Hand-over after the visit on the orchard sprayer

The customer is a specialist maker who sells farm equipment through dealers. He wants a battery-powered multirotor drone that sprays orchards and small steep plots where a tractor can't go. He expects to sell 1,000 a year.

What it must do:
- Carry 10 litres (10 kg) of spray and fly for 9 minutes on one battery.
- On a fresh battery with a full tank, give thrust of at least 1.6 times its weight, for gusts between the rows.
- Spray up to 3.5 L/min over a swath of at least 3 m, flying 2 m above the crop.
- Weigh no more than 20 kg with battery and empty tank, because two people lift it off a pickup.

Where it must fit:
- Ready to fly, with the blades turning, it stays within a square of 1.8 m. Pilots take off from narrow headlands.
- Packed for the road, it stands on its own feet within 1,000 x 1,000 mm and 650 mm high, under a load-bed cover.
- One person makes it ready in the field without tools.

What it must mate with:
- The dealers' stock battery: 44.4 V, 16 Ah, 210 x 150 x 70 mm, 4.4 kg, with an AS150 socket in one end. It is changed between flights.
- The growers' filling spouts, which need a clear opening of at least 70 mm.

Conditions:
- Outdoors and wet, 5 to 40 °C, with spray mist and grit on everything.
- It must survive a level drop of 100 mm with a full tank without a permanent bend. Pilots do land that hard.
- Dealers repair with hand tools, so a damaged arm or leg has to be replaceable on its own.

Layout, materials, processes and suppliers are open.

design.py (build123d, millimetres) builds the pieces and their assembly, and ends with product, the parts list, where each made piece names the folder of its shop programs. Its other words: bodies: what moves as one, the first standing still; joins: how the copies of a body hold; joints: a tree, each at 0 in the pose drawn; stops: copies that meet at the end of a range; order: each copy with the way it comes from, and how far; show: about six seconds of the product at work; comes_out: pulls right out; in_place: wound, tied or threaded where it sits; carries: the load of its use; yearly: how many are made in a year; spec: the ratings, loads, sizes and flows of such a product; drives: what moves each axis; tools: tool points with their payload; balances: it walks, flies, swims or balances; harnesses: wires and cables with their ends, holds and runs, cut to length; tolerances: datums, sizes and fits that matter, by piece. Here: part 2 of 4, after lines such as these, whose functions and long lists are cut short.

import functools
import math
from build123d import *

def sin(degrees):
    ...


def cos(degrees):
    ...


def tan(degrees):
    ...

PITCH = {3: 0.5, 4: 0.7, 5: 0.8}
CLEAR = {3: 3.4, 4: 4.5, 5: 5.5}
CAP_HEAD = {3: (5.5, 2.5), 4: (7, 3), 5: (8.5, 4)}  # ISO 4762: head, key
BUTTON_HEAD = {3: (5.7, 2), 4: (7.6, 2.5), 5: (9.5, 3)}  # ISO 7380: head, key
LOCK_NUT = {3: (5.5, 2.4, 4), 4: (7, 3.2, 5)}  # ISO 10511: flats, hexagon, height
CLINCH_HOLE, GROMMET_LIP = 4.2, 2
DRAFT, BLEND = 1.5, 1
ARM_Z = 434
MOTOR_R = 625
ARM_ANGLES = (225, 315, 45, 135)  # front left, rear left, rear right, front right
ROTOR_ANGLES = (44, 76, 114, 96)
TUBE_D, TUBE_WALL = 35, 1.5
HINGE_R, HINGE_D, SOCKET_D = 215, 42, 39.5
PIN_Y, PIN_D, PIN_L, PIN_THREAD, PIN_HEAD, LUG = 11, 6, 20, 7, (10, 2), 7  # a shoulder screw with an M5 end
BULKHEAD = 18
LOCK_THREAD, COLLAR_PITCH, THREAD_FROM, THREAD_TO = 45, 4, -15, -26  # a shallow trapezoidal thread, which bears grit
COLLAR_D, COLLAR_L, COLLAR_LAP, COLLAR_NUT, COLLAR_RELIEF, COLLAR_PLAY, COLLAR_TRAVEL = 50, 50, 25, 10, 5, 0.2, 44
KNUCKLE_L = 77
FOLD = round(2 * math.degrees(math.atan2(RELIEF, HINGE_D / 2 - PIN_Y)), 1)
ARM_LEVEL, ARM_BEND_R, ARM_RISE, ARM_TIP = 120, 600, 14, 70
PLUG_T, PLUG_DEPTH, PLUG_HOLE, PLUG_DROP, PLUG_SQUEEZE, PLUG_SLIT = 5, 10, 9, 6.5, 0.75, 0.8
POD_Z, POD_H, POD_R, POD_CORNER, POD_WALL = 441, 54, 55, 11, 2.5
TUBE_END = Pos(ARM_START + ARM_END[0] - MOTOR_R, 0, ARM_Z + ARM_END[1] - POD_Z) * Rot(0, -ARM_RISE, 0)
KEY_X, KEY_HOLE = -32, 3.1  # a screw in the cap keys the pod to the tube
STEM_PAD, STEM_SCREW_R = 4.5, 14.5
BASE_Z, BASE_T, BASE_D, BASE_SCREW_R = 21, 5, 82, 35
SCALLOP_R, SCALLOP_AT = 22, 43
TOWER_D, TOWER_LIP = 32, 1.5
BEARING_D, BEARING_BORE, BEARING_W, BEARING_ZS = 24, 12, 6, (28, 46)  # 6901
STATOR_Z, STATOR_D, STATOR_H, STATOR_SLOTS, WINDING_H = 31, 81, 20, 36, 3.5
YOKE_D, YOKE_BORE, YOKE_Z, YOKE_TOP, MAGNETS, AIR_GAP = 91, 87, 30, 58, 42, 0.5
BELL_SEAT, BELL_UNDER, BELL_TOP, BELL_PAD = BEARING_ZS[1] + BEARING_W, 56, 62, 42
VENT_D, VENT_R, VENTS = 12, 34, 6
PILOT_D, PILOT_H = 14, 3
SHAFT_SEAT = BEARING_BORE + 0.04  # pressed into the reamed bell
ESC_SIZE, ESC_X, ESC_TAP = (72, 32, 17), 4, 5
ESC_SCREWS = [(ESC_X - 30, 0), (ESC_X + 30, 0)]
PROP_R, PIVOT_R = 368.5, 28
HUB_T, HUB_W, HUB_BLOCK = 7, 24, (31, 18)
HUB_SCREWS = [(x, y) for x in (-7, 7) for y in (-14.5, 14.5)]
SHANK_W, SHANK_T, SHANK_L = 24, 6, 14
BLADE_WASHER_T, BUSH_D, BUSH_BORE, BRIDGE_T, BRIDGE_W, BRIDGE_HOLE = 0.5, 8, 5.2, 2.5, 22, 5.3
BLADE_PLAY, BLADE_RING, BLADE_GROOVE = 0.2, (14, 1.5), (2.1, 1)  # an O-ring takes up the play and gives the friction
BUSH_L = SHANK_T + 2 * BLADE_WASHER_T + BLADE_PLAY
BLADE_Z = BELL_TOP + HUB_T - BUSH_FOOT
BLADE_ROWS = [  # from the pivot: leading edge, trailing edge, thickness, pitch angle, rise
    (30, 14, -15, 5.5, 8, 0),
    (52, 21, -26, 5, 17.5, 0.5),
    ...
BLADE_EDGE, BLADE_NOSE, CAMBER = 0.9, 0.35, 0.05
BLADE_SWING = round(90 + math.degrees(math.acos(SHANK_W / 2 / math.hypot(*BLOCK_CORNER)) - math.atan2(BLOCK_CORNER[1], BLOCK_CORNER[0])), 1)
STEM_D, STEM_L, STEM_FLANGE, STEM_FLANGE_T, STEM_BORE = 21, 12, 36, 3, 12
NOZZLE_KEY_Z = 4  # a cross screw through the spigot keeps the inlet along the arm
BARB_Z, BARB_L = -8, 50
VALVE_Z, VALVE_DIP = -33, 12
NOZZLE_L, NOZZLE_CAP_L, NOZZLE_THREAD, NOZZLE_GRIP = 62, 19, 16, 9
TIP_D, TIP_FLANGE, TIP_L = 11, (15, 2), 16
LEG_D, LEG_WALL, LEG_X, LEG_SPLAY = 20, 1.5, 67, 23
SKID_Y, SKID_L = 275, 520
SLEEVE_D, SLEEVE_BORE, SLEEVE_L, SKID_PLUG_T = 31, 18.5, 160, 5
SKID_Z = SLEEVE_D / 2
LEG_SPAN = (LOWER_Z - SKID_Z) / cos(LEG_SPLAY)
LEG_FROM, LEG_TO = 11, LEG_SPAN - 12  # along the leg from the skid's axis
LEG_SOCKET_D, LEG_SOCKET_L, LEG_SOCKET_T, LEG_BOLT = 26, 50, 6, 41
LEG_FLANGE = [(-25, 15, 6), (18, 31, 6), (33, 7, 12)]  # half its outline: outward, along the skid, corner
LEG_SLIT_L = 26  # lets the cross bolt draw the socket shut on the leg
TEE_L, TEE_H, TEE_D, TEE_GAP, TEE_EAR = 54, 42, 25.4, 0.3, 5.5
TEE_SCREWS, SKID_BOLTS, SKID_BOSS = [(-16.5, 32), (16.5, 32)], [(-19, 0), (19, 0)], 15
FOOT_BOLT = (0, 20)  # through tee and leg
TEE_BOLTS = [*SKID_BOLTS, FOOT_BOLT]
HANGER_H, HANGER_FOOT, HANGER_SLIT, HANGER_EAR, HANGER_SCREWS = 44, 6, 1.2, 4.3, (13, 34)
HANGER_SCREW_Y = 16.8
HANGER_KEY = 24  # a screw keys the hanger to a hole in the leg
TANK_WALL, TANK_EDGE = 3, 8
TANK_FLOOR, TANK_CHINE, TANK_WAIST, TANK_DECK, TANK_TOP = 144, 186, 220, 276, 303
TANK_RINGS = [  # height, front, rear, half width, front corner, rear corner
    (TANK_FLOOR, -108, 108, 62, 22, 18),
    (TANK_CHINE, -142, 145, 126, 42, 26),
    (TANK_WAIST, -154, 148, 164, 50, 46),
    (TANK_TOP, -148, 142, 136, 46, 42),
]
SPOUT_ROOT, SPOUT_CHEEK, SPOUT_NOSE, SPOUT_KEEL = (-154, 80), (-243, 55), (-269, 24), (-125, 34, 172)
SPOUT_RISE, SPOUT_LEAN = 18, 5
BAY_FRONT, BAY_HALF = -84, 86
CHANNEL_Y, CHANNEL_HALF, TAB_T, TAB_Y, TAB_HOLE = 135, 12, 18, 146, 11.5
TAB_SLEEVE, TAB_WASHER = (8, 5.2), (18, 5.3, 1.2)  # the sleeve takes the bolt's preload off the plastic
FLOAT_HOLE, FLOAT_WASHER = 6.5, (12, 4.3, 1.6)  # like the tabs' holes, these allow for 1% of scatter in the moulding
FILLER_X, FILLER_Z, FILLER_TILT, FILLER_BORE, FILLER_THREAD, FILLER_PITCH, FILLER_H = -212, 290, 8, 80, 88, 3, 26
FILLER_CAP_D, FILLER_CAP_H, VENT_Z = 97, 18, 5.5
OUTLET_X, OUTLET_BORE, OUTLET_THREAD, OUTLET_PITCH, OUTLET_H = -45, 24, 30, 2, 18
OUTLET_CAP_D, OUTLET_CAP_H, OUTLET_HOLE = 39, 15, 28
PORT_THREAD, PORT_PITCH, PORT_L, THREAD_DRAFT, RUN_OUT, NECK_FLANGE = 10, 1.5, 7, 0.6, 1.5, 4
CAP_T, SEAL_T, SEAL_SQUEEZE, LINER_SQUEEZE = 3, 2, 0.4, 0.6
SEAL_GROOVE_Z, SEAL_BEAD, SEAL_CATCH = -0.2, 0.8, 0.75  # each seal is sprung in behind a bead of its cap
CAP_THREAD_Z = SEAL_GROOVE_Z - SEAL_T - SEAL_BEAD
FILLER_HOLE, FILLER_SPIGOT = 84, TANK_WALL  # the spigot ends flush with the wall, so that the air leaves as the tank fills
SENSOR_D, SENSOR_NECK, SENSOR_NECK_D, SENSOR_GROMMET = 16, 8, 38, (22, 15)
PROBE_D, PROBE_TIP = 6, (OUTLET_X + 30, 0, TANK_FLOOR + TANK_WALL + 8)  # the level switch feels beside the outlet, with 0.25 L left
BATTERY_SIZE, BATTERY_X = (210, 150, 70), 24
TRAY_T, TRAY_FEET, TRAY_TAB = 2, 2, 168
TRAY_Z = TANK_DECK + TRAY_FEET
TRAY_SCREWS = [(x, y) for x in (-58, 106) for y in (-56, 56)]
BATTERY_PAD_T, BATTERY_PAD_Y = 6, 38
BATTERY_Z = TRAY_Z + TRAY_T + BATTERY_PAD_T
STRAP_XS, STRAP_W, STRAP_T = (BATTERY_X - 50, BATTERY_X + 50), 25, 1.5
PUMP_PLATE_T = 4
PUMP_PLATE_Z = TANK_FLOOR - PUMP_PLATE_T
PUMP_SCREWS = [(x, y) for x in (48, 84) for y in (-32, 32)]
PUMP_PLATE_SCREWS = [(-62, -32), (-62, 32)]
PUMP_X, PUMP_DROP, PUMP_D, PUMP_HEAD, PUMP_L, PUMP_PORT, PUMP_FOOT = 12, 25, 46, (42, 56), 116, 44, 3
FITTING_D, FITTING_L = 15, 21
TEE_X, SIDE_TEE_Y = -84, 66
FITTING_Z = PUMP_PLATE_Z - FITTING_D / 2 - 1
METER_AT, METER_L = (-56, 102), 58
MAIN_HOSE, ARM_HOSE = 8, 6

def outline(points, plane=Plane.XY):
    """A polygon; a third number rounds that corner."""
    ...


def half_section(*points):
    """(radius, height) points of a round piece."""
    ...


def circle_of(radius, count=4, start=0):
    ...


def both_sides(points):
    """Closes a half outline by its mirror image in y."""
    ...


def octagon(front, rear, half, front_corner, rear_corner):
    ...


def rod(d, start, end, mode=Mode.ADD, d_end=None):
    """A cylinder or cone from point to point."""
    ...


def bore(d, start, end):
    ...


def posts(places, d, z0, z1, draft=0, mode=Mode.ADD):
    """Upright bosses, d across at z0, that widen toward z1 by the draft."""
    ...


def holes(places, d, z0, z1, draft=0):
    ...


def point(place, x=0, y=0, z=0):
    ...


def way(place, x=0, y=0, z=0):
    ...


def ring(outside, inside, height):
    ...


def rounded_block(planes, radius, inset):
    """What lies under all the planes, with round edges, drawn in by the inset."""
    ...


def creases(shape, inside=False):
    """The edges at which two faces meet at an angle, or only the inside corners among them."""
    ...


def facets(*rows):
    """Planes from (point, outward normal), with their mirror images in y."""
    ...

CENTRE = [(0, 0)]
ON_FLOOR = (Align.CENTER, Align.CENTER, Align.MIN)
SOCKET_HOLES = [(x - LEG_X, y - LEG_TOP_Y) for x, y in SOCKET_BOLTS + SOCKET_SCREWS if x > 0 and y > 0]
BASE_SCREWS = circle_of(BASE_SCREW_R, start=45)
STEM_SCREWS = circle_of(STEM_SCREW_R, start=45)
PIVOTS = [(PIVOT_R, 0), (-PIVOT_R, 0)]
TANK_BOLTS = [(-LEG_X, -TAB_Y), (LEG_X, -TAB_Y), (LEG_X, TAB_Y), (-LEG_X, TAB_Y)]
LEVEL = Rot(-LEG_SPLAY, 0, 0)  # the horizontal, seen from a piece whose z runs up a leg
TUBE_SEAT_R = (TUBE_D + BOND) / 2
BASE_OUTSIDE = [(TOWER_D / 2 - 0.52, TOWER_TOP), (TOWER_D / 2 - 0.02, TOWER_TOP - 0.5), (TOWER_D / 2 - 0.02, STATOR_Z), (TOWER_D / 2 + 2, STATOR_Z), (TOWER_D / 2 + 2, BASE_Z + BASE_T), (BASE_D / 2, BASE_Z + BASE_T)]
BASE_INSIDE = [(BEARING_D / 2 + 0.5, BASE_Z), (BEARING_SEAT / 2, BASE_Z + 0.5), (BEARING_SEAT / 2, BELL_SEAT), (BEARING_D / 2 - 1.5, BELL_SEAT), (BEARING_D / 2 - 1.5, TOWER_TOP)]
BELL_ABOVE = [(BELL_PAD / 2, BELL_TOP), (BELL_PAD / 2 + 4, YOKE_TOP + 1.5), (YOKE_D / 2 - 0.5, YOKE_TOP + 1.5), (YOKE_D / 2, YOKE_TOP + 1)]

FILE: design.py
BELL_BELOW = [(7.7, BELL_SEAT), (7.7, BELL_UNDER), (YOKE_BORE / 2 - 0.32, BELL_UNDER), (YOKE_BORE / 2 - 0.02, BELL_UNDER + 0.3), (YOKE_BORE / 2 - 0.02, YOKE_TOP), (YOKE_D / 2, YOKE_TOP)]
SHAFT_END = BEARING_ZS[0] + 0.3
SHAFT_OUTSIDE = [(BEARING_BORE / 2 - 0.5, SHAFT_END), (BEARING_BORE / 2, SHAFT_END + 0.5), (BEARING_BORE / 2, BELL_SEAT), (SHAFT_SEAT / 2, BELL_SEAT + 0.5), (SHAFT_SEAT / 2, BELL_TOP), (PILOT_D / 2 - 0.02, BELL_TOP), (PILOT_D / 2 - 0.02, BELL_TOP + PILOT_H - 0.5), (PILOT_D / 2 - 0.52, BELL_TOP + PILOT_H)]
SHAFT_TAP, SHAFT_DRILL = 11, 14


def make_motor_base():
    with BuildPart() as part:
        revolve(half_section(*BASE_OUTSIDE, (BASE_D / 2, BASE_Z), *BASE_INSIDE), Axis.Z)
        holes(circle_of(SCALLOP_AT), 2 * SCALLOP_R, BASE_Z, BASE_Z + BASE_T)
        holes(BASE_SCREWS, 4, BASE_Z, BASE_Z + BASE_T)
    return part.part


def make_motor_stator():
    with BuildPart() as part:
        with BuildSketch(Plane.XY.offset(STATOR_Z)):
            Circle(STATOR_D / 2)
            with PolarLocations(STATOR_D / 2, STATOR_SLOTS):
                Rectangle(4, 1.6, mode=Mode.SUBTRACT)
            with PolarLocations(22.5, 8):
                Circle(4, mode=Mode.SUBTRACT)
            Circle(TOWER_D / 2, mode=Mode.SUBTRACT)
        extrude(amount=STATOR_H)
        low, high = STATOR_Z - WINDING_H, STATOR_Z + STATOR_H + WINDING_H
        revolve(half_section((28, low, 2), (38, low, 2), (38, high, 2), (28, high, 2)), Axis.Z)
    return part.part


def make_motor_rotor():
    """Steel yoke with its magnets."""
    face = STATOR_D / 2 + AIR_GAP
    with BuildPart() as part:
        posts(CENTRE, YOKE_D, YOKE_Z, YOKE_TOP)
        holes(CENTRE, YOKE_BORE, YOKE_Z, YOKE_TOP)
        with BuildSketch(Plane.XY.offset(STATOR_Z)):
            with PolarLocations(face + 1.5, MAGNETS):
                Rectangle(3, 5)
        extrude(amount=STATOR_H)
    return part.part


def make_motor_bell():
    """Balanced with its yoke and shaft to G6.3 by putty under the rim, which is left off"""
    with BuildPart() as part:
        revolve(half_section((BEARING_BORE / 2, BELL_SEAT), *BELL_BELOW, *BELL_ABOVE[::-1], (BEARING_BORE / 2 + 0.5, BELL_TOP), (BEARING_BORE / 2, BELL_TOP - 0.5)), Axis.Z)
        holes(HUB_SCREWS, 3, BELL_UNDER, BELL_TOP)
        holes(circle_of(VENT_R, VENTS, 30), VENT_D, BELL_UNDER, BELL_TOP)  # cooling air leaves the windings here
    return part.part


def make_motor_shaft():
    with BuildPart() as part:
        revolve(half_section((0, SHAFT_END), *SHAFT_OUTSIDE, (0, BELL_TOP + PILOT_H)), Axis.Z)
        holes(CENTRE, 5, SHAFT_END, SHAFT_END + SHAFT_TAP)
        holes(CENTRE, 5 - PITCH[5], SHAFT_END, SHAFT_END + SHAFT_DRILL)
    return part.part


SPACER_L = BEARING_ZS[1] - BEARING_ZS[0] - BEARING_W
INNER_SPACER, OUTER_SPACER = (15, BEARING_BORE + 0.2), (BEARING_D - 0.1, 21)


def make_inner_spacer():
    return ring(*INNER_SPACER, SPACER_L)


def make_outer_spacer():
    return ring(*OUTER_SPACER, SPACER_L)


def make_speed_controller():
    """Its aluminium sole is screwed to the pod's finned floor on thermal paste, and it stands clear of the motor."""
    with BuildPart() as part:
        with BuildSketch():
            RectangleRounded(*ESC_SIZE[:2], 5)
        extrude(amount=ESC_SIZE[2])
        holes([(x - ESC_X, y) for x, y in ESC_SCREWS], 3, 0, ESC_TAP)
    return part.part


# ---- Propellers
def hub_outline():
    with BuildSketch() as sketch:
        SlotCenterToCenter(2 * PIVOT_R, HUB_W)
        Circle(BELL_PAD / 2)
        fillet([v for v in sketch.vertices() if abs(v.X) < BELL_PAD / 2 and abs(abs(v.Y) - HUB_W / 2) < 0.01], 6)
    return sketch.sketch


def make_propeller_hub():
    with BuildPart() as part:
        extrude(hub_outline(), HUB_T)
        Box(*HUB_BLOCK, HUB_T + BUSH_L, align=ON_FLOOR)
        holes(CENTRE, PILOT_D, 0, HUB_T + BUSH_L)
        holes(HUB_SCREWS, CLEAR[3], 0, HUB_T)
        holes(PIVOTS, 5, 0, HUB_T)
    return part.part


def make_hub_bridge():
    with BuildPart() as part:
        with BuildSketch():
            SlotCenterToCenter(2 * PIVOT_R, BRIDGE_W)
        extrude(amount=BRIDGE_T)
        holes(PIVOTS, BRIDGE_HOLE, 0, BRIDGE_T)
    return part.part


def make_blade_bush():
    return ring(BUSH_D, BUSH_BORE, BUSH_L)


def make_blade_washer():
    return ring(BRIDGE_W, BUSH_D + 0.3, BLADE_WASHER_T)


CHORD_STEPS = (0, 0.06, 0.16, 0.32, 0.55, 0.8, 1)
AEROFOIL = (0, 0.5, 0.85, 1, 0.82, 0.42, 0)  # share of the thickness at each step


def blade_lines(hand, side):
    """For each section, points along its upper (side 1) or lower (-1) skin or its camber line (0); hand 1 turns anticlockwise."""
    lines = [[Vector(SHANK_L, hand * SHANK_W * (0.5 - s), side * SHANK_T / 2) for s in CHORD_STEPS]]
    for x, lead, trail, thick, angle, rise in BLADE_ROWS:
        chord = [lead + (trail - lead) * s for s in CHORD_STEPS]
        lines.append([Vector(x, hand * y, rise + y * tan(angle) + 4 * CAMBER * (lead - trail) * s * (1 - s) + side * (BLADE_EDGE + (thick - BLADE_EDGE) * share) / 2) for y, s, share in zip(chord, CHORD_STEPS, AEROFOIL)])
    return lines


def blade_curve(points):
    return Edge.make_spline(points, parameters=list(CHORD_STEPS))


def blade(hand):
    """Blades are weighed and paired within 0.1 g, and each propeller is trimmed on a balancing mandrel."""
    nose = Vector(0, hand * BLADE_NOSE, 0)
    with BuildPart() as part:
        loft([Face(Wire([blade_curve(top), Edge.make_line(top[-1], under[-1]), blade_curve(under), Edge.make_three_point_arc(under[0], (under[0] + top[0]) / 2 + nose, top[0])])) for top, under in zip(blade_lines(hand, 1), blade_lines(hand, -1))])
        with BuildSketch():
            Circle(SHANK_W / 2)
            Rectangle(SHANK_L, SHANK_W, align=(Align.MIN, Align.CENTER))
        extrude(amount=SHANK_T / 2, both=True)
        holes(CENTRE, BUSH_D + 0.2, -SHANK_T, SHANK_T)
        with BuildSketch(Plane.XY.offset(SHANK_T / 2)):
            Circle((sum(BLADE_RING) + BLADE_GROOVE[0]) / 2)
            Circle((sum(BLADE_RING) - BLADE_GROOVE[0]) / 2, mode=Mode.SUBTRACT)
        extrude(amount=-BLADE_GROOVE[1], mode=Mode.SUBTRACT)
    return part.part


def make_blade_ccw():
    return blade(1)


def make_blade_cw():
    return blade(-1)


# ---- Nozzles
STEM_OUTSIDE = [(STEM_D / 2 - 0.5, -STEM_L), (STEM_D / 2, 0.5 - STEM_L), (STEM_D / 2, -STEM_FLANGE_T), (STEM_FLANGE / 2, -STEM_FLANGE_T), (STEM_FLANGE / 2, 0)]


def make_nozzle_stem():
    with BuildPart() as part:
        revolve(half_section((STEM_BORE / 2, 0.5 - STEM_L), (STEM_BORE / 2 + 0.5, -STEM_L), *STEM_OUTSIDE, (STEM_BORE / 2, 0)), Axis.Z)
        bore(3, (0, 0, NOZZLE_KEY_Z - STEM_L), (STEM_D, 0, NOZZLE_KEY_Z - STEM_L))
        holes(STEM_SCREWS, CLEAR[3], -STEM_FLANGE_T, 0)
    return part.part


def make_nozzle_body():
    valve, spigot = Pos(0, 0, VALVE_Z) * Rot(0, -VALVE_DIP, 0), STEM_BORE / 2 - 0.05
    with BuildPart() as part:
        revolve(half_section((0, 10), (spigot - 0.5, 10), (spigot, 9.5), (spigot, 0), (10.5, 0), (10.5, -16), (9, -18), (9, 10 - NOZZLE_L), (NOZZLE_THREAD / 2, 10 - NOZZLE_L), (NOZZLE_THREAD / 2, -NOZZLE_L), (0, -NOZZLE_L)), Axis.Z)
        rod(10, (0, 0, BARB_Z), (-BARB_L, 0, BARB_Z))  # push-in inlet for 6 mm hose
        rod(12, (0, 0, BARB_Z), (19, 0, BARB_Z))  # blanked second inlet
        rod(16, point(valve), point(valve, -18))  # anti-drip valve with its cap
        rod(28, point(valve, -18), point(valve, -35))
        rod(14, point(valve, -35), point(valve, -43))
        for y, z in circle_of(15, 10):
            bore(4, point(valve, -21, y, z), point(valve, -35, y, z))
        bore(4, (0, 0, BARB_Z), (-BARB_L, 0, BARB_Z))
        bore(6, (0, 0, BARB_Z + 3), (0, 0, -NOZZLE_L))
        bore(KEY_HOLE, (-STEM_BORE, 0, NOZZLE_KEY_Z), (STEM_BORE, 0, NOZZLE_KEY_Z))
    return part.part


def make_nozzle_cap():
    """Winged nut that clamps the tip's flange; the top is at z = 0."""
    with BuildPart() as part:
        revolve(half_section((0, 0), (12, 0, 1), (12, 4 - NOZZLE_CAP_L), (8, -NOZZLE_CAP_L), (0, -NOZZLE_CAP_L)), Axis.Z)
        with BuildSketch(Plane.XY.offset(-2)):
            SlotOverall(36, 6, rotation=90)
        extrude(amount=-13)
        holes(CENTRE, NOZZLE_THREAD, -NOZZLE_GRIP - TIP_FLANGE[1], 0)
        holes(CENTRE, TIP_D + 0.3, -NOZZLE_CAP_L, 0)
    return part.part


def make_nozzle_tip():
    """Turned by its flats until the fan, along y, stands square to the line of flight; the cap then clamps it."""
    with BuildPart() as part:
        revolve(half_section((0, 0), (TIP_FLANGE[0] / 2, 0), (TIP_FLANGE[0] / 2, -TIP_FLANGE[1]), (TIP_D / 2, -TIP_FLANGE[1]), (TIP_D / 2, -TIP_L, 1), (0, -TIP_L)), Axis.Z)
        holes(CENTRE, 4, 3 - TIP_L, 0)
        holes(CENTRE, 1.5, -TIP_L, 0)
        with Locations((0, 0, -TIP_L)):
            Box(1.2, TIP_D, 3, mode=Mode.SUBTRACT)
            with GridLocations(TIP_D, 1, 2, 1):
                Box(3, TIP_D, 8, mode=Mode.SUBTRACT)
    return part.part


# ---- Undercarriage; z runs up the leg and y outward
def make_leg():
    bolt = LEG_SPAN - LEG_BOLT
    with BuildPart() as part:
        posts(CENTRE, LEG_D, LEG_FROM, LEG_TO)
        holes(CENTRE, LEG_D - 2 * LEG_WALL, LEG_FROM, LEG_TO)
        bore(CLEAR[4], (-LEG_D, 0, bolt), (LEG_D, 0, bolt))
        bore(KEY_HOLE, (0, 0, HANGER_AT + HANGER_KEY), (LEG_D, 0, HANGER_AT + HANGER_KEY))
        bore(CLEAR[3], (0, -LEG_D, FOOT_BOLT[1]), (0, LEG_D, FOOT_BOLT[1]))
    return part.part


def level_plate(corners, heights):
    """A level plate on a splayed piece: its edges run along the leg, with draft from the first height to the second."""
    sections = []
    for height in heights:
        with BuildSketch(Plane(Pos(0, 0, height / cos(LEG_SPLAY)) * LEVEL)) as sketch:
            add(outline(corners))
            if height != heights[0]:
                offset(amount=-0.3)
        sections.append(sketch.sketch)
    return sections


def make_leg_socket(cast=False):
    seat = LEG_TO - LEG_SPAN
    with BuildPart() as part:
        posts(CENTRE, LEG_SOCKET_D, -LEG_SOCKET_L, 10, 0.8)
        for z, grow in ((-LEG_SOCKET_L + 2, 0), (0, 1)):  # flat rib under the cross bolt's head and nut
            with BuildSketch(Plane.XY.offset(z)):
                Rectangle(LEG_SOCKET_D + 1 + grow, 9 + grow)
        loft()
        split(bisect_by=Plane(LEVEL), keep=Keep.BOTTOM)
        loft(level_plate([(x, y, r) for y, x, r in both_sides(LEG_FLANGE)], (0, -LEG_SOCKET_T)))
        fillet(creases(part.part, inside=True), BLEND)
        holes(CENTRE, LEG_D - 4, seat, 10, 3)
        if cast:
            holes(CENTRE, LEG_D - 1.4, seat, -LEG_SOCKET_L, 0.7)
        else:
            holes(CENTRE, LEG_D, seat, -LEG_SOCKET_L)
            holes(CENTRE, LEG_D, seat, seat + 3, -59)
            holes(CENTRE, LEG_D + 1, -LEG_SOCKET_L, 0.5 - LEG_SOCKET_L, -45)
            with Locations((0, 0, -LEG_SOCKET_L)):
                Box(HANGER_SLIT, 2 * LEG_SOCKET_D, LEG_SLIT_L, align=ON_FLOOR, mode=Mode.SUBTRACT)
            bore(CLEAR[4], (-LEG_D, 0, -LEG_BOLT), (LEG_D, 0, -LEG_BOLT))
            for x, y in SOCKET_HOLES:
                bore(4, point(LEVEL, x, y), point(LEVEL, x, y, -LEG_SOCKET_T - 1))
    return part.part


HANGER_AT = (TANK_WAIST + TAB_T / 2 - SKID_Z) / cos(LEG_SPLAY)  # along the leg
HANGER_REACH = SKID_Y - HANGER_AT * sin(LEG_SPLAY) - TAB_Y
HANGER_KEY_SEAT = (LEG_SOCKET_D - 1) / 2 + (HANGER_H - HANGER_KEY + 2) * tan(0.8)


def make_tank_hanger(cast=False):
    """Slit collar with a level foot, from which the tank hangs."""
    with BuildPart() as part:
        posts(CENTRE, LEG_SOCKET_D - 1, HANGER_H, -12, 0.8)
        for z, grow in ((HANGER_H, 0), (-12, 2 * (HANGER_H + 12) * tan(0.6))):
            with BuildSketch(Plane.XY.offset(z)):
                with Locations((0, HANGER_SCREW_Y - 2)):
                    RectangleRounded(2 * HANGER_EAR + grow, 12 + grow, 1)
        loft()
        split(bisect_by=Plane(LEVEL))
        loft(level_plate([(-9, -HANGER_REACH - 9, 7), (9, -HANGER_REACH - 9, 7), (11, -4, 1), (-11, -4, 1)], (0, HANGER_FOOT)))
        fillet(creases(part.part, inside=True), BLEND)
        if cast:
            holes(CENTRE, LEG_D - 1.6, HANGER_H, -12, 0.6)
        else:
            holes(CENTRE, LEG_D, -12, HANGER_H)
            with Locations((0, LEG_D, 0)):
                Box(HANGER_SLIT, 2 * LEG_D, 3 * HANGER_H, mode=Mode.SUBTRACT)
            for z in HANGER_SCREWS:
                bore(CLEAR[3], (-LEG_D, HANGER_SCREW_Y, z), (LEG_D, HANGER_SCREW_Y, z))
            bore(5, point(LEVEL, 0, -HANGER_REACH), point(LEVEL, 0, -HANGER_REACH, HANGER_FOOT))
            bore(3, (0, 0, HANGER_KEY), (LEG_D, 0, HANGER_KEY))
    return part.part


def make_tee_half():
    """The skid runs along x and the leg along y; two halves close round them."""
    with BuildPart() as part:
        rod(TEE_D, (-TEE_L, 0, 0), (TEE_L, 0, 0))
        rod(TEE_D - 0.6, (0, 0, 0), (0, 2 * TEE_H, 0))
        for z, shrink in ((TEE_GAP, 0), (TEE_D, 2)):
            with BuildSketch(Plane.XY.offset(z)):
                Rectangle(TEE_L - shrink, 2 * TEE_H - shrink)
        loft(mode=Mode.INTERSECT)
        posts(TEE_SCREWS, 9.5, TEE_EAR, TEE_GAP, 3)
        extrude(outline([(x, y + dy) for (x, y), rise in zip(TEE_SCREWS, (4.5, -4.5)) for dy in (rise, -rise)], Plane.XY.offset(TEE_GAP)), TEE_EAR - TEE_GAP, taper=3)
        posts(TEE_BOLTS, 7, SKID_BOSS, LEG_D / 2, 8)
        bore(LEG_D, (-TEE_L, 0, 0), (TEE_L, 0, 0))
        bore(LEG_D, (0, 0, 0), (0, 2 * TEE_H, 0))
        holes(TEE_SCREWS, CLEAR[3], TEE_EAR, 0, 1)
        holes(TEE_BOLTS, CLEAR[3], SKID_BOSS, 0, 1)
        fillet(creases(part.part, inside=True), BLEND)
    return part.part


SKID_HOLES = [(leg + x, 0) for leg in (-LEG_X, LEG_X) for x, _ in SKID_BOLTS]


def make_skid():
    with BuildPart() as part:
        rod(LEG_D, (-SKID_L / 2, 0, 0), (SKID_L / 2, 0, 0))
        bore(LEG_D - 2 * LEG_WALL, (-SKID_L / 2, 0, 0), (SKID_L / 2, 0, 0))
        holes(SKID_HOLES, CLEAR[3], -LEG_D, LEG_D)
    return part.part


def make_skid_sleeve():
    return ring(SLEEVE_D, SLEEVE_BORE, SLEEVE_L)


def make_skid_plug():
    r = LEG_D / 2 - LEG_WALL + 0.5
    with BuildPart() as part:
        revolve(half_section((0, SKID_PLUG_T), (SLEEVE_D / 2 - 1, SKID_PLUG_T, 3), (SLEEVE_D / 2 - 0.5, 0), (r, 0), (r, -12), (r - 1, -14), (r - 3, -14), (r - 3.5, 0), (0, 0)), Axis.Z)
    return part.part


# ---- Tank
FILLER = Pos(FILLER_X, 0, FILLER_Z) * Rot(0, -FILLER_TILT, 0)
OUTLET = Pos(OUTLET_X, 0, TANK_FLOOR) * Rot(180, 0, 0)
TANK_REAR = TANK_RINGS[2][2]


def spout_waist(x):
    """Height of the tank's widest line, which climbs along the spout."""
    return TANK_WAIST + (SPOUT_ROOT[0] - x) * tan(SPOUT_RISE)


@functools.cache
def tank_form(inset):
    with BuildPart() as hull:
        loft([outline(octagon(*row[1:]), Plane.XY.offset(row[0])) for row in TANK_RINGS], ruled=True)
    waist = [Vector(x, y, spout_waist(x)) for x, y in (SPOUT_ROOT, SPOUT_CHEEK, SPOUT_NOSE, (SPOUT_NOSE[0], -SPOUT_NOSE[1]))]
    spout = [(point(FILLER), way(FILLER, z=1)), ((0, 0, TANK_TOP - 2), (0, 0, 1)), ((SPOUT_KEEL[0], 0, 0), (1, 0, 0))]
    for a, b in zip(waist, waist[1:]):
        out = Vector(b.Y - a.Y, a.X - b.X).normalized()
        spout += [(tuple(a), tuple((b - a).cross(Vector(0, 0, 1) - out * tan(SPOUT_LEAN)))), (tuple(a), tuple((Vector(SPOUT_KEEL) - a).cross(b - a)))]
    bay = [((0, 0, TANK_DECK), (0, 0, -1)), ((BAY_FRONT, 0, TANK_DECK), (-1, 0, -0.5)), ((0, BAY_HALF, TANK_DECK), (0, 1, -0.5))]
    with BuildPart() as part:
        add(rounded_block([Plane(face) for face in hull.faces()], TANK_EDGE, inset))
        add(rounded_block(facets(*spout), TANK_EDGE, inset))
        fillet(creases(part.part), 5 + inset)
        add(rounded_block(facets(*bay), 5, -inset), mode=Mode.SUBTRACT)
        fillet(creases(part.part), 6 - inset)
        for x, y in TANK_BOLTS:  # channels for the legs, above and below each tab
            side = math.copysign(1, y)
            for up in (-1, 1):
                channel = [((0, 0, TANK_WAIST + up * TAB_T / 2), (0, 0, -up)), ((x, side * CHANNEL_Y, TANK_WAIST), (0, -side, -up * 0.2))]
                channel += [((x + end * CHANNEL_HALF, side * CHANNEL_Y, TANK_WAIST), (end, -side * 0.3, -up * 0.12)) for end in (-1, 1)]
                add(rounded_block([Plane(p, z_dir=n) for p, n in channel], 2, -inset), mode=Mode.SUBTRACT)
        for side in (-1, 1):  # stiffening notch in the middle of each flank
            notch = [((0, side * (TANK_RINGS[2][3] - 12), TANK_WAIST), (end * 0.6, -side, 0)) for end in (-1, 1)]
            for up in (-1, 1):
                planes = [Plane(p, z_dir=(n[0], n[1], -up * 0.06)) for p, n in notch] + [Plane((0, 0, TANK_WAIST - up * 6), z_dir=(0, 0, -up))]
                add(rounded_block(planes, 3, -inset), mode=Mode.SUBTRACT)
        fillet(creases(part.part), 4 - inset)
        holes(TANK_BOLTS, TAB_HOLE + 2 * inset, TANK_WAIST - TAB_T / 2, TANK_WAIST + TAB_T / 2)
        r, root = SENSOR_NECK_D / 2 - inset, 3 - inset * tan(22.5)
        sensor_neck = half_section((0, SENSOR_NECK - inset), (r, SENSOR_NECK - inset), (r, root), (r + 8, root - 8), (0, root - 8))
        add(Pos(TANK_REAR, 0, TANK_WAIST) * Rot(0, 90, 0) * revolve(sensor_neck, Axis.Z, mode=Mode.PRIVATE))
        for places, z, up in ((TRAY_SCREWS, TANK_DECK, -1), (PUMP_SCREWS + PUMP_PLATE_SCREWS, TANK_FLOOR, 1)):  # blind pockets of the M4 inserts
            r, flare, floor = 2.5 + inset, 0.2 * inset, z + up * (8 + inset)
            mouth = [(r + flare + inset + 1, z - up), (r, z + up * (inset + flare))] if inset else [(r, z - up)]
            pocket = half_section((0, z - up), *mouth, (r, floor, r - 0.2), (0, floor))
            with Locations(places):
                add(revolve(pocket, Axis.Z, mode=Mode.PRIVATE), mode=Mode.SUBTRACT)
    return part.part


def make_tank():
    with BuildPart() as part:
        add(tank_form(0))
        add(tank_form(TANK_WALL), mode=Mode.SUBTRACT)
        bore(FILLER_HOLE, point(FILLER, z=-2 * TANK_WALL), point(FILLER, z=1))
        bore(OUTLET_HOLE, point(OUTLET, z=-2 * TANK_WALL), point(OUTLET, z=1))
        bore(SENSOR_GROMMET[0], (TANK_REAR - 6, 0, TANK_WAIST), (TANK_REAR + SENSOR_NECK, 0, TANK_WAIST))
    return part.part


def make_tank_sleeve():
    return ring(*TAB_SLEEVE, TAB_T)


def neck_outside(thread, pitch, height):
    """Plain pilot, then the thread down to the flange."""
    pilot, shoulder = (thread - pitch) / 2 - 0.2, height + 1 - RUN_OUT * pitch
    return [(pilot, height), (pilot, shoulder), (thread / 2, shoulder), (thread / 2, NECK_FLANGE)]


def neck(bore_d, thread, pitch, height, moulded, spigot):
    """Threaded neck, centred by its spigot and hot-plate welded to the tank at z = 0. The threads of necks and caps are cut, not moulded"""
    r, lean = thread / 2, height * tan(THREAD_DRAFT)
    outside = [(r + 0.2, height), (r + 0.2 + lean, NECK_FLANGE)] if moulded else neck_outside(thread, pitch, height)
    with BuildPart() as part:
        revolve(half_section((bore_d / 2, 0), (bore_d / 2 + lean, height), *outside, (r + 1.9, NECK_FLANGE), (r + 2, 0), *spigot), Axis.Z)
    return part.part


def make_filler_neck(moulded=False):
    r, lean = FILLER_HOLE / 2 - 0.1, FILLER_SPIGOT * tan(THREAD_DRAFT)
    return neck(FILLER_BORE, FILLER_THREAD, FILLER_PITCH, FILLER_H, moulded, [(r, 0), (r - lean, -FILLER_SPIGOT), (FILLER_BORE / 2 + lean, -FILLER_SPIGOT)])


def make_outlet_neck(moulded=False):
    r, ledge = OUTLET_HOLE / 2 - 0.1, OUTLET_BORE / 2 - 1
    return neck(OUTLET_BORE, OUTLET_THREAD, OUTLET_PITCH, OUTLET_H, moulded, [(r, 0), (r - 0.1, -TANK_WALL), (ledge + 0.1, -TANK_WALL), (ledge, 0)])


def screw_cap(thread, pitch, outside, height, ribs, port_top, moulded):
    """Ribbed cap with a threaded port; the face for its seal is at z = 0."""
    skirt, rim = thread / 2 + CAP_T - 0.5, CAP_T - height
    with BuildPart() as part:
        revolve(half_section((0, rim), (skirt + 0.3, rim), (skirt - 0.2, CAP_T, 1.5), (0, CAP_T)), Axis.Z)
        posts(circle_of(skirt - 0.5, ribs), outside - 2 * skirt + 1, rim, 1, -3)
        holes(CENTRE, thread - pitch, 0, rim, THREAD_DRAFT)
        posts(CENTRE, PORT_THREAD + 6, 1, port_top, -2)
        holes(CENTRE, PORT_THREAD - 3, 0, port_top, 2)
        if not moulded:
            holes(CENTRE, thread, SEAL_GROOVE_Z, SEAL_GROOVE_Z - SEAL_T)
            holes(CENTRE, thread, CAP_THREAD_Z, rim)
            holes(CENTRE, PORT_THREAD, 0, port_top)
    return part.part


def make_filler_cap(moulded=False):
    return screw_cap(FILLER_THREAD, FILLER_PITCH, FILLER_CAP_D, FILLER_CAP_H, 16, VENT_Z, moulded)


def make_outlet_cap(moulded=False):
    return screw_cap(OUTLET_THREAD, OUTLET_PITCH, OUTLET_CAP_D, OUTLET_CAP_H, 12, PORT_L, moulded)


def make_filler_seal():
    return ring(FILLER_THREAD - FILLER_PITCH + 2 * SEAL_CATCH, FILLER_BORE - 3, SEAL_T)


def make_outlet_seal():
    return ring(OUTLET_THREAD - OUTLET_PITCH + 2 * SEAL_CATCH, OUTLET_BORE - 3, SEAL_T)


def make_vent_valve():
    with BuildPart() as part:
        revolve(half_section((1, -7), (PORT_THREAD / 2, -7), (PORT_THREAD / 2, 0), (9, 0), (9, 4, 2), (1, 4)), Axis.Z)
    return part.part


def make_strainer():
    """Mesh thimble whose sleeve lies between a ledge in the neck and the outlet seal"""
    r = OUTLET_BORE / 2
    with BuildPart() as part:
        revolve(half_section((r - 1.2, OUTLET_H - SEAL_SQUEEZE), (r - 0.1, OUTLET_H - SEAL_SQUEEZE), (r - 0.1, 0), (r - 1.3, 0), (r - 2, -22), (0, -22), (0, -21), (r - 3, -21), (r - 2.3, 1)), Axis.Z)
        for angle in range(0, 180, 30):
            with Locations(Pos(0, 0, -11) * Rot(0, 0, angle)):
                Box(OUTLET_BORE, 2, 16, mode=Mode.SUBTRACT)
    return part.part


def make_level_sensor():
    """The head plugs into a grommet in the rear wall; the cranked stem carries the switch down to the outlet."""
    r, barb = SENSOR_D / 2, -TANK_WALL - 2 * GROMMET_LIP
    knee = (0, 0, barb - 8)
    with BuildPart() as part:
        revolve(half_section((0, barb - 12), (r - 3, barb - 12), (r + 0.4, barb), (r, barb), (r, 0), (10, 0), (10, 4), (7, 4), (7, 18, 2), (0, 18)), Axis.Z)
        rod(PROBE_D, knee, point(LEVEL_SENSOR.inverse(), *PROBE_TIP))
    return part.part


def make_battery_plate():
    front, rear, half = BAY_FRONT + 6, BATTERY_X + BATTERY_SIZE[0] / 2 + 4, BAY_HALF - 3
    with BuildPart() as part:
        extrude(outline(both_sides([(TRAY_TAB, 18, 8), (rear, 36, 8), (rear, half, 10), (front, half, 10)])), TRAY_T)
        holes(TRAY_SCREWS, FLOAT_HOLE, 0, TRAY_T)
        with BuildSketch():
            with Locations([(x, side * (BATTERY_SIZE[1] + STRAP_T) / 2) for x in STRAP_XS for side in (-1, 1)]):
                SlotOverall(STRAP_W + 5, 4)
            for side in (-1, 1):
                with Locations([(BATTERY_X + 14 * k, side * 15) for k in range(-2, 3)]):
                    SlotOverall(26, 6, rotation=side * 60)
            with Locations((TRAY_TAB - 18, 0)):
                RectangleRounded(16, 22, 5)
        extrude(amount=TRAY_T, mode=Mode.SUBTRACT)
    return part.part


def make_battery_pad():
    """One of two rails, along which the pack slides home."""
    with BuildPart() as part:
        with BuildSketch():
            RectangleRounded(BATTERY_SIZE[0] - 8, 20, 3)
        extrude(amount=BATTERY_PAD_T)
    return part.part


BATTERY_SOCKET_Z = 22


def make_battery():
    length, width, height = BATTERY_SIZE
    with BuildPart() as part:
        Box(length, width, height, align=ON_FLOOR)
        fillet(part.edges(), 6)
        with Locations((length / 2, 0, BATTERY_SOCKET_Z)):  # AS150 socket
            Box(12, 31, 18)
            with Locations((-1, 0, 0)):
                Box(14.4, 25.4, 12.4, mode=Mode.SUBTRACT)
        for y in (-6, 6):
            rod(7, (length / 2 - 9, y, BATTERY_SOCKET_Z), (length / 2 + 5.5, y, BATTERY_SOCKET_Z))
    return part.part


def make_battery_strap():
    width, height = BATTERY_SIZE[1], BATTERY_Z + BATTERY_SIZE[2] - TRAY_Z
    with BuildPart() as part:
        for grow, mode in ((STRAP_T, Mode.ADD), (0, Mode.SUBTRACT)):
            y = width / 2 + grow
            extrude(outline([(-y, -grow, 0.5 + grow), (y, -grow, 0.5 + grow), (y, height + grow, 6 + grow), (-y, height + grow, 6 + grow)], Plane.YZ), STRAP_W / 2, both=True, mode=mode)
    return part.part


# ---- Pump and plumbing
TEE_EYE = 11.5
HOSE_TEES = [Pos(TEE_X, 0, FITTING_Z) * Rot(0, 0, 90), Pos(TEE_X, -SIDE_TEE_Y, FITTING_Z), Pos(TEE_X, SIDE_TEE_Y, FITTING_Z) * Rot(0, 0, 180)]
FITTING_SCREWS = [point(tee, TEE_EYE, TEE_EYE)[:2] for tee in HOSE_TEES] + [(METER_AT[0] + x, METER_AT[1] - 20) for x in (-12, 12)]
FITTING_GRIP = 4.6


def make_pump_plate():
    """Carries pump, flow meter and tees"""
    front, wing = TEE_X - 20, SIDE_TEE_Y + 4
    with BuildPart() as part:
        extrude(outline([(94, -40, 6), (94, 40, 6), (METER_AT[0] + 22, 40, 8), (METER_AT[0] + 22, METER_AT[1] + 8, 8), (METER_AT[0] - 22, METER_AT[1] + 8, 8), (front, wing, 8), (front, -wing, 6), (TEE_X + 20, -wing, 6), (TEE_X + 36, -40, 8)]), PUMP_PLATE_T)
        holes([(OUTLET_X, 0)], OUTLET_CAP_D + 5, 0, PUMP_PLATE_T)
        holes([(PUMP_X, 0), (66, 0)], 36, 0, PUMP_PLATE_T)
        holes(PUMP_SCREWS + PUMP_PLATE_SCREWS, FLOAT_HOLE, 0, PUMP_PLATE_T)
        holes(FITTING_SCREWS, 3, 0, PUMP_PLATE_T)
    return part.part


def make_pump():
    """Diaphragm head with its two ports at x = 0, and the motor behind it. Its bypass opens at 4 bar, which takes 0.11 N m; the four tips pass 4 L/min at 3 bar."""
    head, end = PUMP_HEAD[0] / 2, PUMP_L - PUMP_HEAD[0] / 2
    with BuildPart() as part:
        Box(*PUMP_HEAD, PUMP_D)
        fillet(part.edges().filter_by(Axis.X), 9)
        rod(PUMP_D, (head, 0, 0), (end, 0, 0))
        chamfer(part.edges().sort_by(Axis.X)[-1], 3)
        rod(FITTING_D, (0, -PUMP_PORT, 0), (0, PUMP_PORT, 0))
        for y, z in ((y, z) for y in (-20, 20) for z in (-15, 15)):
            rod(6, (-head, y, z), (-head - 2, y, z))
        rod(16, (-head, 0, 0), (-head - 8, 0, 0))  # spring cap of the bypass valve
        with BuildSketch(Plane.XY.offset(PUMP_DROP)):
            with Locations(((PUMP_SCREWS[0][0] + PUMP_SCREWS[-1][0]) / 2 - PUMP_X, 0)):
                RectangleRounded(50, 76, 5)
        extrude(amount=-PUMP_FOOT)
        holes([(x - PUMP_X, y) for x, y in PUMP_SCREWS], CLEAR[4] + 0.5, PUMP_DROP - PUMP_FOOT, PUMP_DROP)
        bore(5, (0, -PUMP_PORT, 0), (0, PUMP_PORT, 0))
        bore(6.05, (6, 0, 0), (end, 0, 0))
        bore(22, (9, 0, 0), (19, 0, 0))
        bore(25, (head + 9.9, 0, 0), (end - 19.9, 0, 0))
    return part.part


def make_pump_rotor():
    """Shaft, magnet rotor and eccentric"""
    head, end = PUMP_HEAD[0] / 2, PUMP_L - PUMP_HEAD[0] / 2
    with BuildPart() as part:
        rod(6, (6.1, 0, 0), (end - 1, 0, 0))
        rod(16, (10, 0, 1.5), (18, 0, 1.5))
        rod(24, (head + 10, 0, 0), (end - 20, 0, 0))
    return part.part

def make_flow_meter():
    with BuildPart() as part:
        posts(CENTRE, 34, -11, PUMP_DROP)
        rod(FITTING_D, (-METER_L / 2, 0, 0), (METER_L / 2, 0, 0))
        extrude(outline([(-17, -25, 4), (17, -25, 4), (15, 0), (-15, 0)], Plane.XY.offset(PUMP_DROP)), -FITTING_GRIP)
        holes([(x - METER_AT[0], y - METER_AT[1]) for x, y in FITTING_SCREWS[3:]], CLEAR[3], PUMP_DROP - FITTING_GRIP, PUMP_DROP)
        bore(5, (-METER_L / 2, 0, 0), (METER_L / 2, 0, 0))
    return part.part


def push_in_port(direction, start=(0, 0, 0)):
    start, direction = Vector(start), Vector(direction)
    rod(FITTING_D - 4, start, start + direction * FITTING_L)
    rod(FITTING_D, start + direction * 8, start + direction * (FITTING_L - 3))
    rod(FITTING_D - 1, start + direction * (FITTING_L - 1.5), start + direction * FITTING_L)


def make_hose_tee():
    top = PUMP_PLATE_Z - FITTING_Z
    with BuildPart() as part:
        Box(13, 13, 13)
        for direction in ((1, 0, 0), (-1, 0, 0), (0, 1, 0)):
            push_in_port(direction)
        extrude(outline([(0, 0), (TEE_EYE + 4, 0), (TEE_EYE + 4, TEE_EYE + 4, 4), (0, TEE_EYE + 4)], Plane.XY.offset(top)), -FITTING_GRIP)
        holes([(TEE_EYE, TEE_EYE)], CLEAR[3], 0, top)
        bore(5, (-FITTING_L, 0, 0), (FITTING_L, 0, 0))
        bore(4.8, (0, 0, 0), (0, FITTING_L, 0))
    return part.part


ELBOW_H = 18


def make_hose_elbow():
    with BuildPart() as part:
        posts(CENTRE, PORT_THREAD, -7, 0)
        with BuildSketch():
            RegularPolygon(7, 6, major_radius=False)
        extrude(amount=6)
        posts(CENTRE, 13, 6, ELBOW_H + 7)
        push_in_port((0, 1, 0), (0, 0, ELBOW_H))
        holes(CENTRE, 6, -7, ELBOW_H + 3)
        bore(5, (0, 0, ELBOW_H), (0, FITTING_L, ELBOW_H))
    return part.part


# ---- Standard parts
@functools.cache
def cap_screw(d, length):
    head, key = CAP_HEAD[d]
    with BuildPart() as part:
        revolve(half_section((0, -length), (0.38 * d, -length), (d / 2, 0.12 * d - length), (d / 2, 0), (head / 2, 0), (head / 2, 0.9 * d), (0.45 * head, d), (0, d)), Axis.Z)
        with BuildSketch(Plane.XY.offset(d)):
            RegularPolygon(key / 2, 6, major_radius=False)
        extrude(amount=-0.55 * d, mode=Mode.SUBTRACT)
    return part.part


@functools.cache
def button_screw(d, length):
    head, key = BUTTON_HEAD[d]
    with BuildPart() as part:
        revolve(half_section((0, -length), (0.38 * d, -length), (d / 2, 0.12 * d - length), (d / 2, 0), (head / 2, 0), (head / 2, 0.08 * d), (0.45 * head, 0.22 * d), (0.22 * head, 0.55 * d), (0, 0.55 * d)), Axis.Z)
        with BuildSketch(Plane.XY.offset(0.55 * d)):
            RegularPolygon(key / 2, 6, major_radius=False)
        extrude(amount=-0.35 * d, mode=Mode.SUBTRACT)
    return part.part


@functools.cache
def lock_nut(d):
    flats, hexagon, height = LOCK_NUT[d]
    with BuildPart() as part:
        with BuildSketch():
            RegularPolygon(flats / 2, 6, major_radius=False)
        extrude(amount=hexagon)
        posts(CENTRE, 0.94 * flats, hexagon, height, -15)
        holes(CENTRE, d, 0, height)
    return part.part


def o_ring(inside, cord):
    return Torus((inside + cord) / 2, cord / 2)


def clinch_nut():
    with BuildPart() as part:
        revolve(half_section((1.5, -0.9), (CLINCH_HOLE / 2, -0.9), (CLINCH_HOLE / 2, 0), (3.15, 0), (3.15, 1.5), (1.5, 1.5)), Axis.Z)
    return part.part


def insert(d, length):
    with BuildPart() as part:
        posts(CENTRE, d + 1, -length, 0)
        holes(CENTRE, d, -length, 0)
    return part.part


# ---- Places
OVER = Rot(180, 0, 0)
ALONG_X = Rot(0, 90, 0)
ARMS = [Rot(0, 0, angle) * Pos(0, 0, ARM_Z) for angle in ARM_ANGLES]
HINGES = [arm * Pos(HINGE_R, 0, 0) for arm in ARMS]
PODS = [Rot(0, 0, angle) * Pos(MOTOR_R, 0, POD_Z) for angle in ARM_ANGLES]
ROTORS = [Pos(pod.position) * Rot(0, 0, angle) for pod, angle in zip(PODS, ROTOR_ANGLES)]
BLADES = [rotor * Rot(0, 0, turn) * Pos(PIVOT_R, 0, BLADE_Z) for rotor in ROTORS for turn in (0, 180)]
NOZZLES = [pod * Pos(0, 0, -STEM_PAD - STEM_L) for pod in PODS]
SKIDS = [Rot(0, 0, turn) * Pos(0, SKID_Y, SKID_Z) for turn in (180, 0)]
SKID_ENDS = [skid * Rot(0, 0, turn) * Pos(SKID_L / 2, 0, 0) * ALONG_X for skid in SKIDS for turn in (0, 180)]
LEGS = [skid * Pos(x, 0, 0) * Rot(LEG_SPLAY, 0, 0) for skid in SKIDS for x in (LEG_X, -LEG_X)]
TEES = [leg * Rot(0, 0, turn) * Rot(90, 0, 0) for leg in LEGS for turn in (0, 180)]
HANGERS = [leg * Pos(0, 0, HANGER_AT) for leg in LEGS]
FILLER_CAP = FILLER * Pos(0, 0, FILLER_H + SEAL_T - LINER_SQUEEZE)
OUTLET_CAP = OUTLET * Pos(0, 0, OUTLET_H + SEAL_T - SEAL_SQUEEZE)
ELBOW = OUTLET_CAP * Pos(0, 0, PORT_L)
SENSOR_PORT = Pos(TANK_REAR + SENSOR_NECK, 0, TANK_WAIST) * ALONG_X
LEVEL_SENSOR = SENSOR_PORT * Pos(0, 0, GROMMET_LIP)
LEG_BOLT_SEAT = LEG_SOCKET_D / 2 + 0.6


def copies_of(piece, places, *within):
    """The piece at each place, once for each location within that place."""
    return [place * inner * piece for place in places for inner in within or [Pos()]]


def spots(places, z, turn=Rot()):
    return [Pos(x, y, z) * turn for x, y in places]


def hanger_seat(z, side=1):
    return Pos(side * (HANGER_EAR + (HANGER_H + 2 - z) * tan(0.6)), HANGER_SCREW_Y, z) * Rot(0, 90 * side, 0)


def names(piece, count, of=1):
    """The copies of a piece that belong to unit number `of`, which has `count` of them."""
    return [f"{piece}-{count * (of - 1) + k + 1}" for k in range(count)]


def kit(number, counts):
    return [name for piece, count in counts.items() for name in names(piece, count, number)]


def put(copies, direction=None, travel=30):
    step = {"put": [copies] if isinstance(copies, str) else copies}
    return {**step, "from": direction, "travel": travel} if direction else step


UP, DOWN = (0, 0, 1), (0, 0, -1)
FOUR = (1, 2, 3, 4)
UNLOCKED = 360 * COLLAR_TRAVEL / COLLAR_PITCH
BLADE_NAMES = [*names("Blade CW", 2), *names("Blade CCW", 2), *names("Blade CW", 2, 2), *names("Blade CCW", 2, 2)]
ARM_KIT = {"Hinge knuckle": 1, "Hinge washer": 2, "Arm tube": 1, "Arm bolt": 2, "Cable seal": 1, "Motor pod": 1, "Pod cap": 1, "Pod screw": 4, "Key screw": 1, "Motor base": 1, "Motor screw": 4, "Motor stator": 1,
           "Bearing outer ring": 2, "Outer spacer": 1, "Speed controller": 1, "Controller screw": 2, "Nozzle stem": 1, "Stem screw": 4, "Nozzle body": 1, "Nozzle screw": 1, "Nozzle tip": 1, "Nozzle cap": 1}
ROTOR_KIT = {"Motor bell": 1, "Motor rotor": 1, "Motor shaft": 1, "Bearing inner ring": 2, "Inner spacer": 1, "Shaft washer": 1, "Shaft screw": 1, "Propeller hub": 1, "Hub screw": 4,
             "Hub bridge": 1, "Blade bush": 2, "Blade washer": 4, "Blade bolt": 2}


def across(n):
    """The turn that lays a propeller square to its arm."""
    return (ARM_ANGLES[n - 1] + 90 - ROTOR_ANGLES[n - 1]) % 360


def stowed(n):
    """Collar run back and blades swung together, ready to fold."""
    return {f"lock {n}": UNLOCKED, f"rotor {n}": across(n) + 12, f"blade {2 * n - 1}": 84, f"blade {2 * n}": -84}


def arm_joints(n):
    """Open, the collar holds the arm; it leaves its thread after two and a half turns and is drawn on along the knuckle.
    At any other angle two friction washers hold it: the pin is drawn up to 2.7 kN on its spring washer, which gives 8 N m, or 20 N at the pod."""
    hinge, pod, ahead = HINGES[n - 1], PODS[n - 1], n % 4 + 1
    return [
        {"name": f"fold {n}", "type": "hinge", "on": "frame", "moves": f"arm {n}", "at": point(hinge, 0, PIN_Y), "axis": UP, "range": [0, FOLD], "after": {**stowed(n), f"rotor {ahead}": across(ahead)}, "holds_by": [f"Hinge washer-{2 * n}", f"Hinge fork-{n}"]},
        {"name": f"lock {n}", "type": "screw", "on": f"arm {n}", "moves": f"collar {n}", "at": point(hinge, THREAD_FROM), "axis": way(hinge, 1), "pitch": COLLAR_PITCH, "range": [0, UNLOCKED], "holds_by": [f"Collar O-ring-{n}", f"Hinge knuckle-{n}"]},
        {"name": f"rotor {n}", "type": "hinge", "on": f"arm {n}", "moves": f"rotor {n}", "at": point(pod, z=BEARING_ZS[1]), "axis": UP},
        *[{"name": f"blade {k}", "type": "hinge", "on": f"rotor {n}", "moves": f"blade {k}", "at": point(BLADES[k - 1]), "axis": UP, "range": [-BLADE_SWING, BLADE_SWING], "holds_by": [f"Blade O-ring-{k}", f"Blade washer-{2 * k}"]} for k in (2 * n - 1, 2 * n)],
    ]


def arm_stops(n):
    return [
        *[{"joint": f"fold {n}", "at": angle, "between": [f"Hinge knuckle-{n}", f"Hinge fork-{n}"]} for angle in (0, FOLD)],
        {"joint": f"lock {n}", "at": 0, "between": [f"Lock collar-{n}", f"Hinge knuckle-{n}"]},
        {"joint": f"lock {n}", "at": UNLOCKED, "between": [f"Lock collar-{n}", f"Arm bolt-{2 * n}"]},
        *[{"joint": f"blade {k}", "at": side * BLADE_SWING, "between": [BLADE_NAMES[k - 1], f"Propeller hub-{n}"]} for k in (2 * n - 1, 2 * n) for side in (-1, 1)],
    ]


def arm_joins(n):
    """Clamp screws are drawn up to 0.6 N m (M3) and 1.6 N m (M4). Bearings sit in retaining compound."""
    pairs = [("Arm stub", "Hinge fork", "glue"), ("Arm boot", "Hinge fork", "press"), ("Arm tube", "Hinge knuckle", "glue"), ("Cable seal", "Arm tube", "press"), ("Motor pod", "Arm tube", "clamp"), ("Pod cap", "Arm tube", "clamp"),
             ("Motor stator", "Motor base", "glue"), ("Motor rotor", "Motor bell", "glue"), ("Motor shaft", "Motor bell", "press"), ("Tank hanger", "Leg", "clamp"), ("Leg socket", "Leg", "clamp")]
    skid = f"Skid-{(n + 1) // 2}"
    return [
        *[[f"{a}-{n}", f"{b}-{n}", how] for a, b, how in pairs],
        *[[bearing, f"Motor base-{n}", "glue"] for bearing in names("Bearing outer ring", 2, n)],
        *[[half, f"Leg-{n}", "clamp"] for half in names("Tee half", 2, n)],
        *[[washer, f"Hinge knuckle-{n}", "glue"] for washer in names("Hinge washer", 2, n)],
        *[[f"{seal}-{n}", "Lower shell-1", "glue"] for seal in ("Seam seal", "Leg gasket")],
        [f"Cable seal-{n + 4}", f"Arm stub-{n}", "press"], [f"Skid sleeve-{n}", skid, "press"], [f"Skid plug-{n}", skid, "press"],
    ]


def arm_steps(n):
    """The arm goes onto its stub in the closed frame. Motor and controller are soldered together on the bench and enter the pod as one.
    The loom is drawn through the bare bores as the pod goes on, and the slit seals follow it."""
    arm, tip = ARMS[n - 1], PODS[n - 1] * TUBE_END
    out, back, cap = way(arm, 1), way(arm, -1), way(tip, z=1)
    lower, upper = ([f"Bearing outer ring-{k}", f"Bearing inner ring-{k}"] for k in (2 * n - 1, 2 * n))
    return [
        {"group": f"knuckle {n}", "steps": [put(f"Hinge knuckle-{n}"), put(f"Hinge washer-{2 * n - 1}", DOWN), put(f"Hinge washer-{2 * n}", UP)]},
        {"group": f"collar {n}", "steps": [put(f"Lock collar-{n}"), put(f"Collar O-ring-{n}", out)]},
        {"group": f"arm {n}", "steps": [
            put(f"Hinge fork-{n}"), put(f"Arm boot-{n}", back, 40), put(f"@knuckle {n}", out), put(f"Hinge spring-{n}", UP), put(f"Hinge pin-{n}", UP, 45),
            {**put(f"@collar {n}", out, 110), "lead": COLLAR_PITCH, "at": point(HINGES[n - 1])}, put(f"Arm tube-{n}", out, 70), put(f"Arm bolt-{2 * n - 1}", DOWN), put(f"Arm bolt-{2 * n}", UP)]},
        put(f"@arm {n}", out, 60), put(f"Stub bolt-{2 * n - 1}", DOWN), put(f"Stub bolt-{2 * n}", UP),
        {"group": f"bell {n}", "steps": [put(f"Motor bell-{n}"), put(f"Motor shaft-{n}", UP, 45), put(f"Motor rotor-{n}", DOWN, 40)]},
        {"group": f"motor {n}", "steps": [
            put(f"Motor base-{n}"), put(upper, DOWN, 40), put([f"Outer spacer-{n}", f"Inner spacer-{n}"], DOWN, 40), put(lower, DOWN), put(f"Motor stator-{n}", UP, 40), put(f"@bell {n}", UP, 50),
            put(f"Shaft washer-{n}", DOWN), put(f"Shaft screw-{n}", DOWN), put(f"Speed controller-{n}", DOWN)]},
        {"group": f"pod {n}", "steps": [
            put(f"Motor pod-{n}"), put(f"Nozzle stem-{n}", DOWN), put(names("Stem screw", 4, n), DOWN),
            put(f"@motor {n}", UP, 60), put(names("Motor screw", 4, n) + names("Controller screw", 2, n), DOWN), put(f"Nozzle body-{n}", DOWN), put(f"Nozzle screw-{n}", out), put(f"Nozzle tip-{n}", DOWN), put(f"Nozzle cap-{n}", DOWN)]},
        put(f"@pod {n}", way(tip, 1), 70),
        {"put": [f"Cable seal-{n}"], "path": [way(tip, PLUG_DEPTH + 1), (0, 0, 60)]}, {"put": [f"Cable seal-{n + 4}"], "path": [way(arm, -26), (0, 0, 60)]},
        put(f"Pod cap-{n}", UP, 50), put(f"Key screw-{n}", cap), put(names("Pod screw", 4, n), cap),
    ]


def leg_steps(n):
    leg = LEGS[n - 1]
    return [
        {"group": f"leg {n}", "steps": [put(f"Leg-{n}"), put(f"Tank hanger-{n}", way(leg, z=1), 220), put(f"Hanger key screw-{n}", way(leg, 1)), put(names("Hanger screw", 2, n), way(leg, 1)), put(names("Hanger nut", 2, n), way(leg, -1))]},
        put(f"@leg {n}", way(leg, z=-1), 60), put(f"Leg bolt-{n}", way(leg, 1), 45), put(f"Leg nut-{n}", way(leg, -1), 20),
    ]


def skid_steps(n):
    leg, legs = LEGS[2 * n - 1], (2 * n - 1, 2 * n)
    return [
        put([f"Tee half-{2 * k - 1}" for k in legs], way(leg, y=-1)), put(f"Skid-{n}", way(leg, y=1)), put([f"Tee half-{2 * k}" for k in legs], way(leg, y=1)),
        put(names("Tee screw", 4, n) + names("Skid bolt", 6, n), way(leg, y=1), 40), put(names("Tee nut", 10, n), way(leg, y=-1)),
        *[put(f"{piece}-{k}", way(SKID_ENDS[k - 1], z=1), travel) for k in legs for piece, travel in (("Skid sleeve", SLEEVE_L + 10), ("Skid plug", 30))],
    ]


def propeller_steps(n):
    washers = names("Blade washer", 4, n)
    return [
        {"group": f"propeller {n}", "steps": [put(f"Propeller hub-{n}"), put(names("Blade bush", 2, n), UP), put(washers[::2], UP), put(BLADE_NAMES[2 * n - 2:2 * n], UP), put(names("Blade O-ring", 2, n), UP), put(washers[1::2], UP), put(f"Hub bridge-{n}", UP), put(names("Blade bolt", 2, n), UP)]},
        put(f"@propeller {n}", UP, 40), put(names("Hub screw", 4, n), UP),
    ]


def thread(male, d, pitch, start, end):
    """A thread between two points, or between two heights on the z axis."""
    start, end = (p if isinstance(p, tuple) else (0, 0, p) for p in (start, end))
    return {"male": male, "d": d, "pitch": pitch, "from": start, "to": end}


def tapped(d, places, z0, z1, at=Pos()):
    return [thread(False, d, PITCH[d], point(at, x, y, z0), point(at, x, y, z1)) for x, y in places]


def socket_threads(x):
    return [hole for side in (-1, 1) for hole in tapped(3, [(x, 0)], side * SOCKET_D / 2, side * TUBE_SEAT_R)]


def made(name, material, finish, **more):
    return {name: {"folder": name.lower().replace(" ", "_"), "material": material, "finish": finish, **more}}


def standard(size, *pieces, finish="stainless steel"):
    return {piece: {"bought": size, "finish": finish} for piece in pieces}


def locked(size, *pieces):
    return standard(f"{size} with thread lock", *pieces)


def unit(name, finish, grams, **more):
    return {"bought": name, "finish": finish, "grams": grams, **more}


AL_6061, AL_7075, AL_CAST, NYLON = "aluminium 6061-T6", "aluminium 7075-T6", "aluminium A380", "PA6-GF30"
STAINLESS, LAMINATE = "stainless steel 303", "phenolic laminate"
ANODISED, PAINTED, BLACK, RUBBER, WHITE, GREEN = "black anodised", "black paint", "black plastic", "black rubber", "#e8e6e2 plastic", "#0f8a48 plastic"
MOTOR = "frameless brushless outrunner motor 8120, 100 rpm/V, 48 V, 2400 W peak, sensorless"
PUMP = "diaphragm pump 5 L/min with built-in bypass valve 4 bar, brushless motor 48 V 50 W and driver"


# ---- Wiring
# VBAT, 44.4 V, 81 A in hover with a full tank and 210 A for seconds: battery, AS150 plug, AWG6 lead, J1 of the power board.
#   Pulling that plug cuts every drive. The pack's own protection guards this rail; it has no fuse that could blow in flight.
#   J2 to J5, 20 A each: arm looms (AWG12) to the speed controllers, phase leads (AWG14) on to the stators.
#   VPUMP, 1.2 A and 2.5 A at the start, fuse F1 (3 A, slow): spray lead and tank loom to the pump and its driver. VPMU, 0.2 A, fuse F2: module feed to the power module.
# +5V, 3 A: power module to the flight controller, and from there to receiver, hub, data link, antenna and J12.
#   VSPRAY, 5 V, 20 mA, resettable fuse F3 (50 mA): J10 to the flow meter, so that a short under the tank leaves the flight controller running.
# M1 to M4 and PUMP: controller lead to J12, on from J6 to J9 and J10; each is pulled low, so a drive stops without its command.
# FLOW, LEVEL and VSENSE come back to the flight controller by the same lead. The motors are sensorless and have no brakes.
BOARD = "Power board-1"
UNDER_ARM = -(TUBE_D + ARM_HOSE) / 2 - 0.2
HOSE_TIES = (Pos(KNUCKLE_L + 23, 0, UNDER_ARM), Pos(BULKHEAD + ARM_LEVEL, 0, ARM_BEND_R) * Rot(0, -5.5, 0) * Pos(0, 0, UNDER_ARM - ARM_BEND_R), TUBE_END * Pos(-ARM_TIP + 4, 0, UNDER_ARM))
COLOURS = {"GND": "black", "+5V": "red", "VSPRAY": "red", "VPUMP": "red", "VPMU": "red", "PUMP": "orange", "FLOW": "yellow", "LEVEL": "blue", "VSENSE": "violet", "RX": "green", "CANL": "green", "SCL": "yellow", "SDA": "blue"}


def end(copy, by, place, at, out, **more):
    return {"on": copy, "by": by, "at": point(place, *at), "out": way(place, *out), **more}
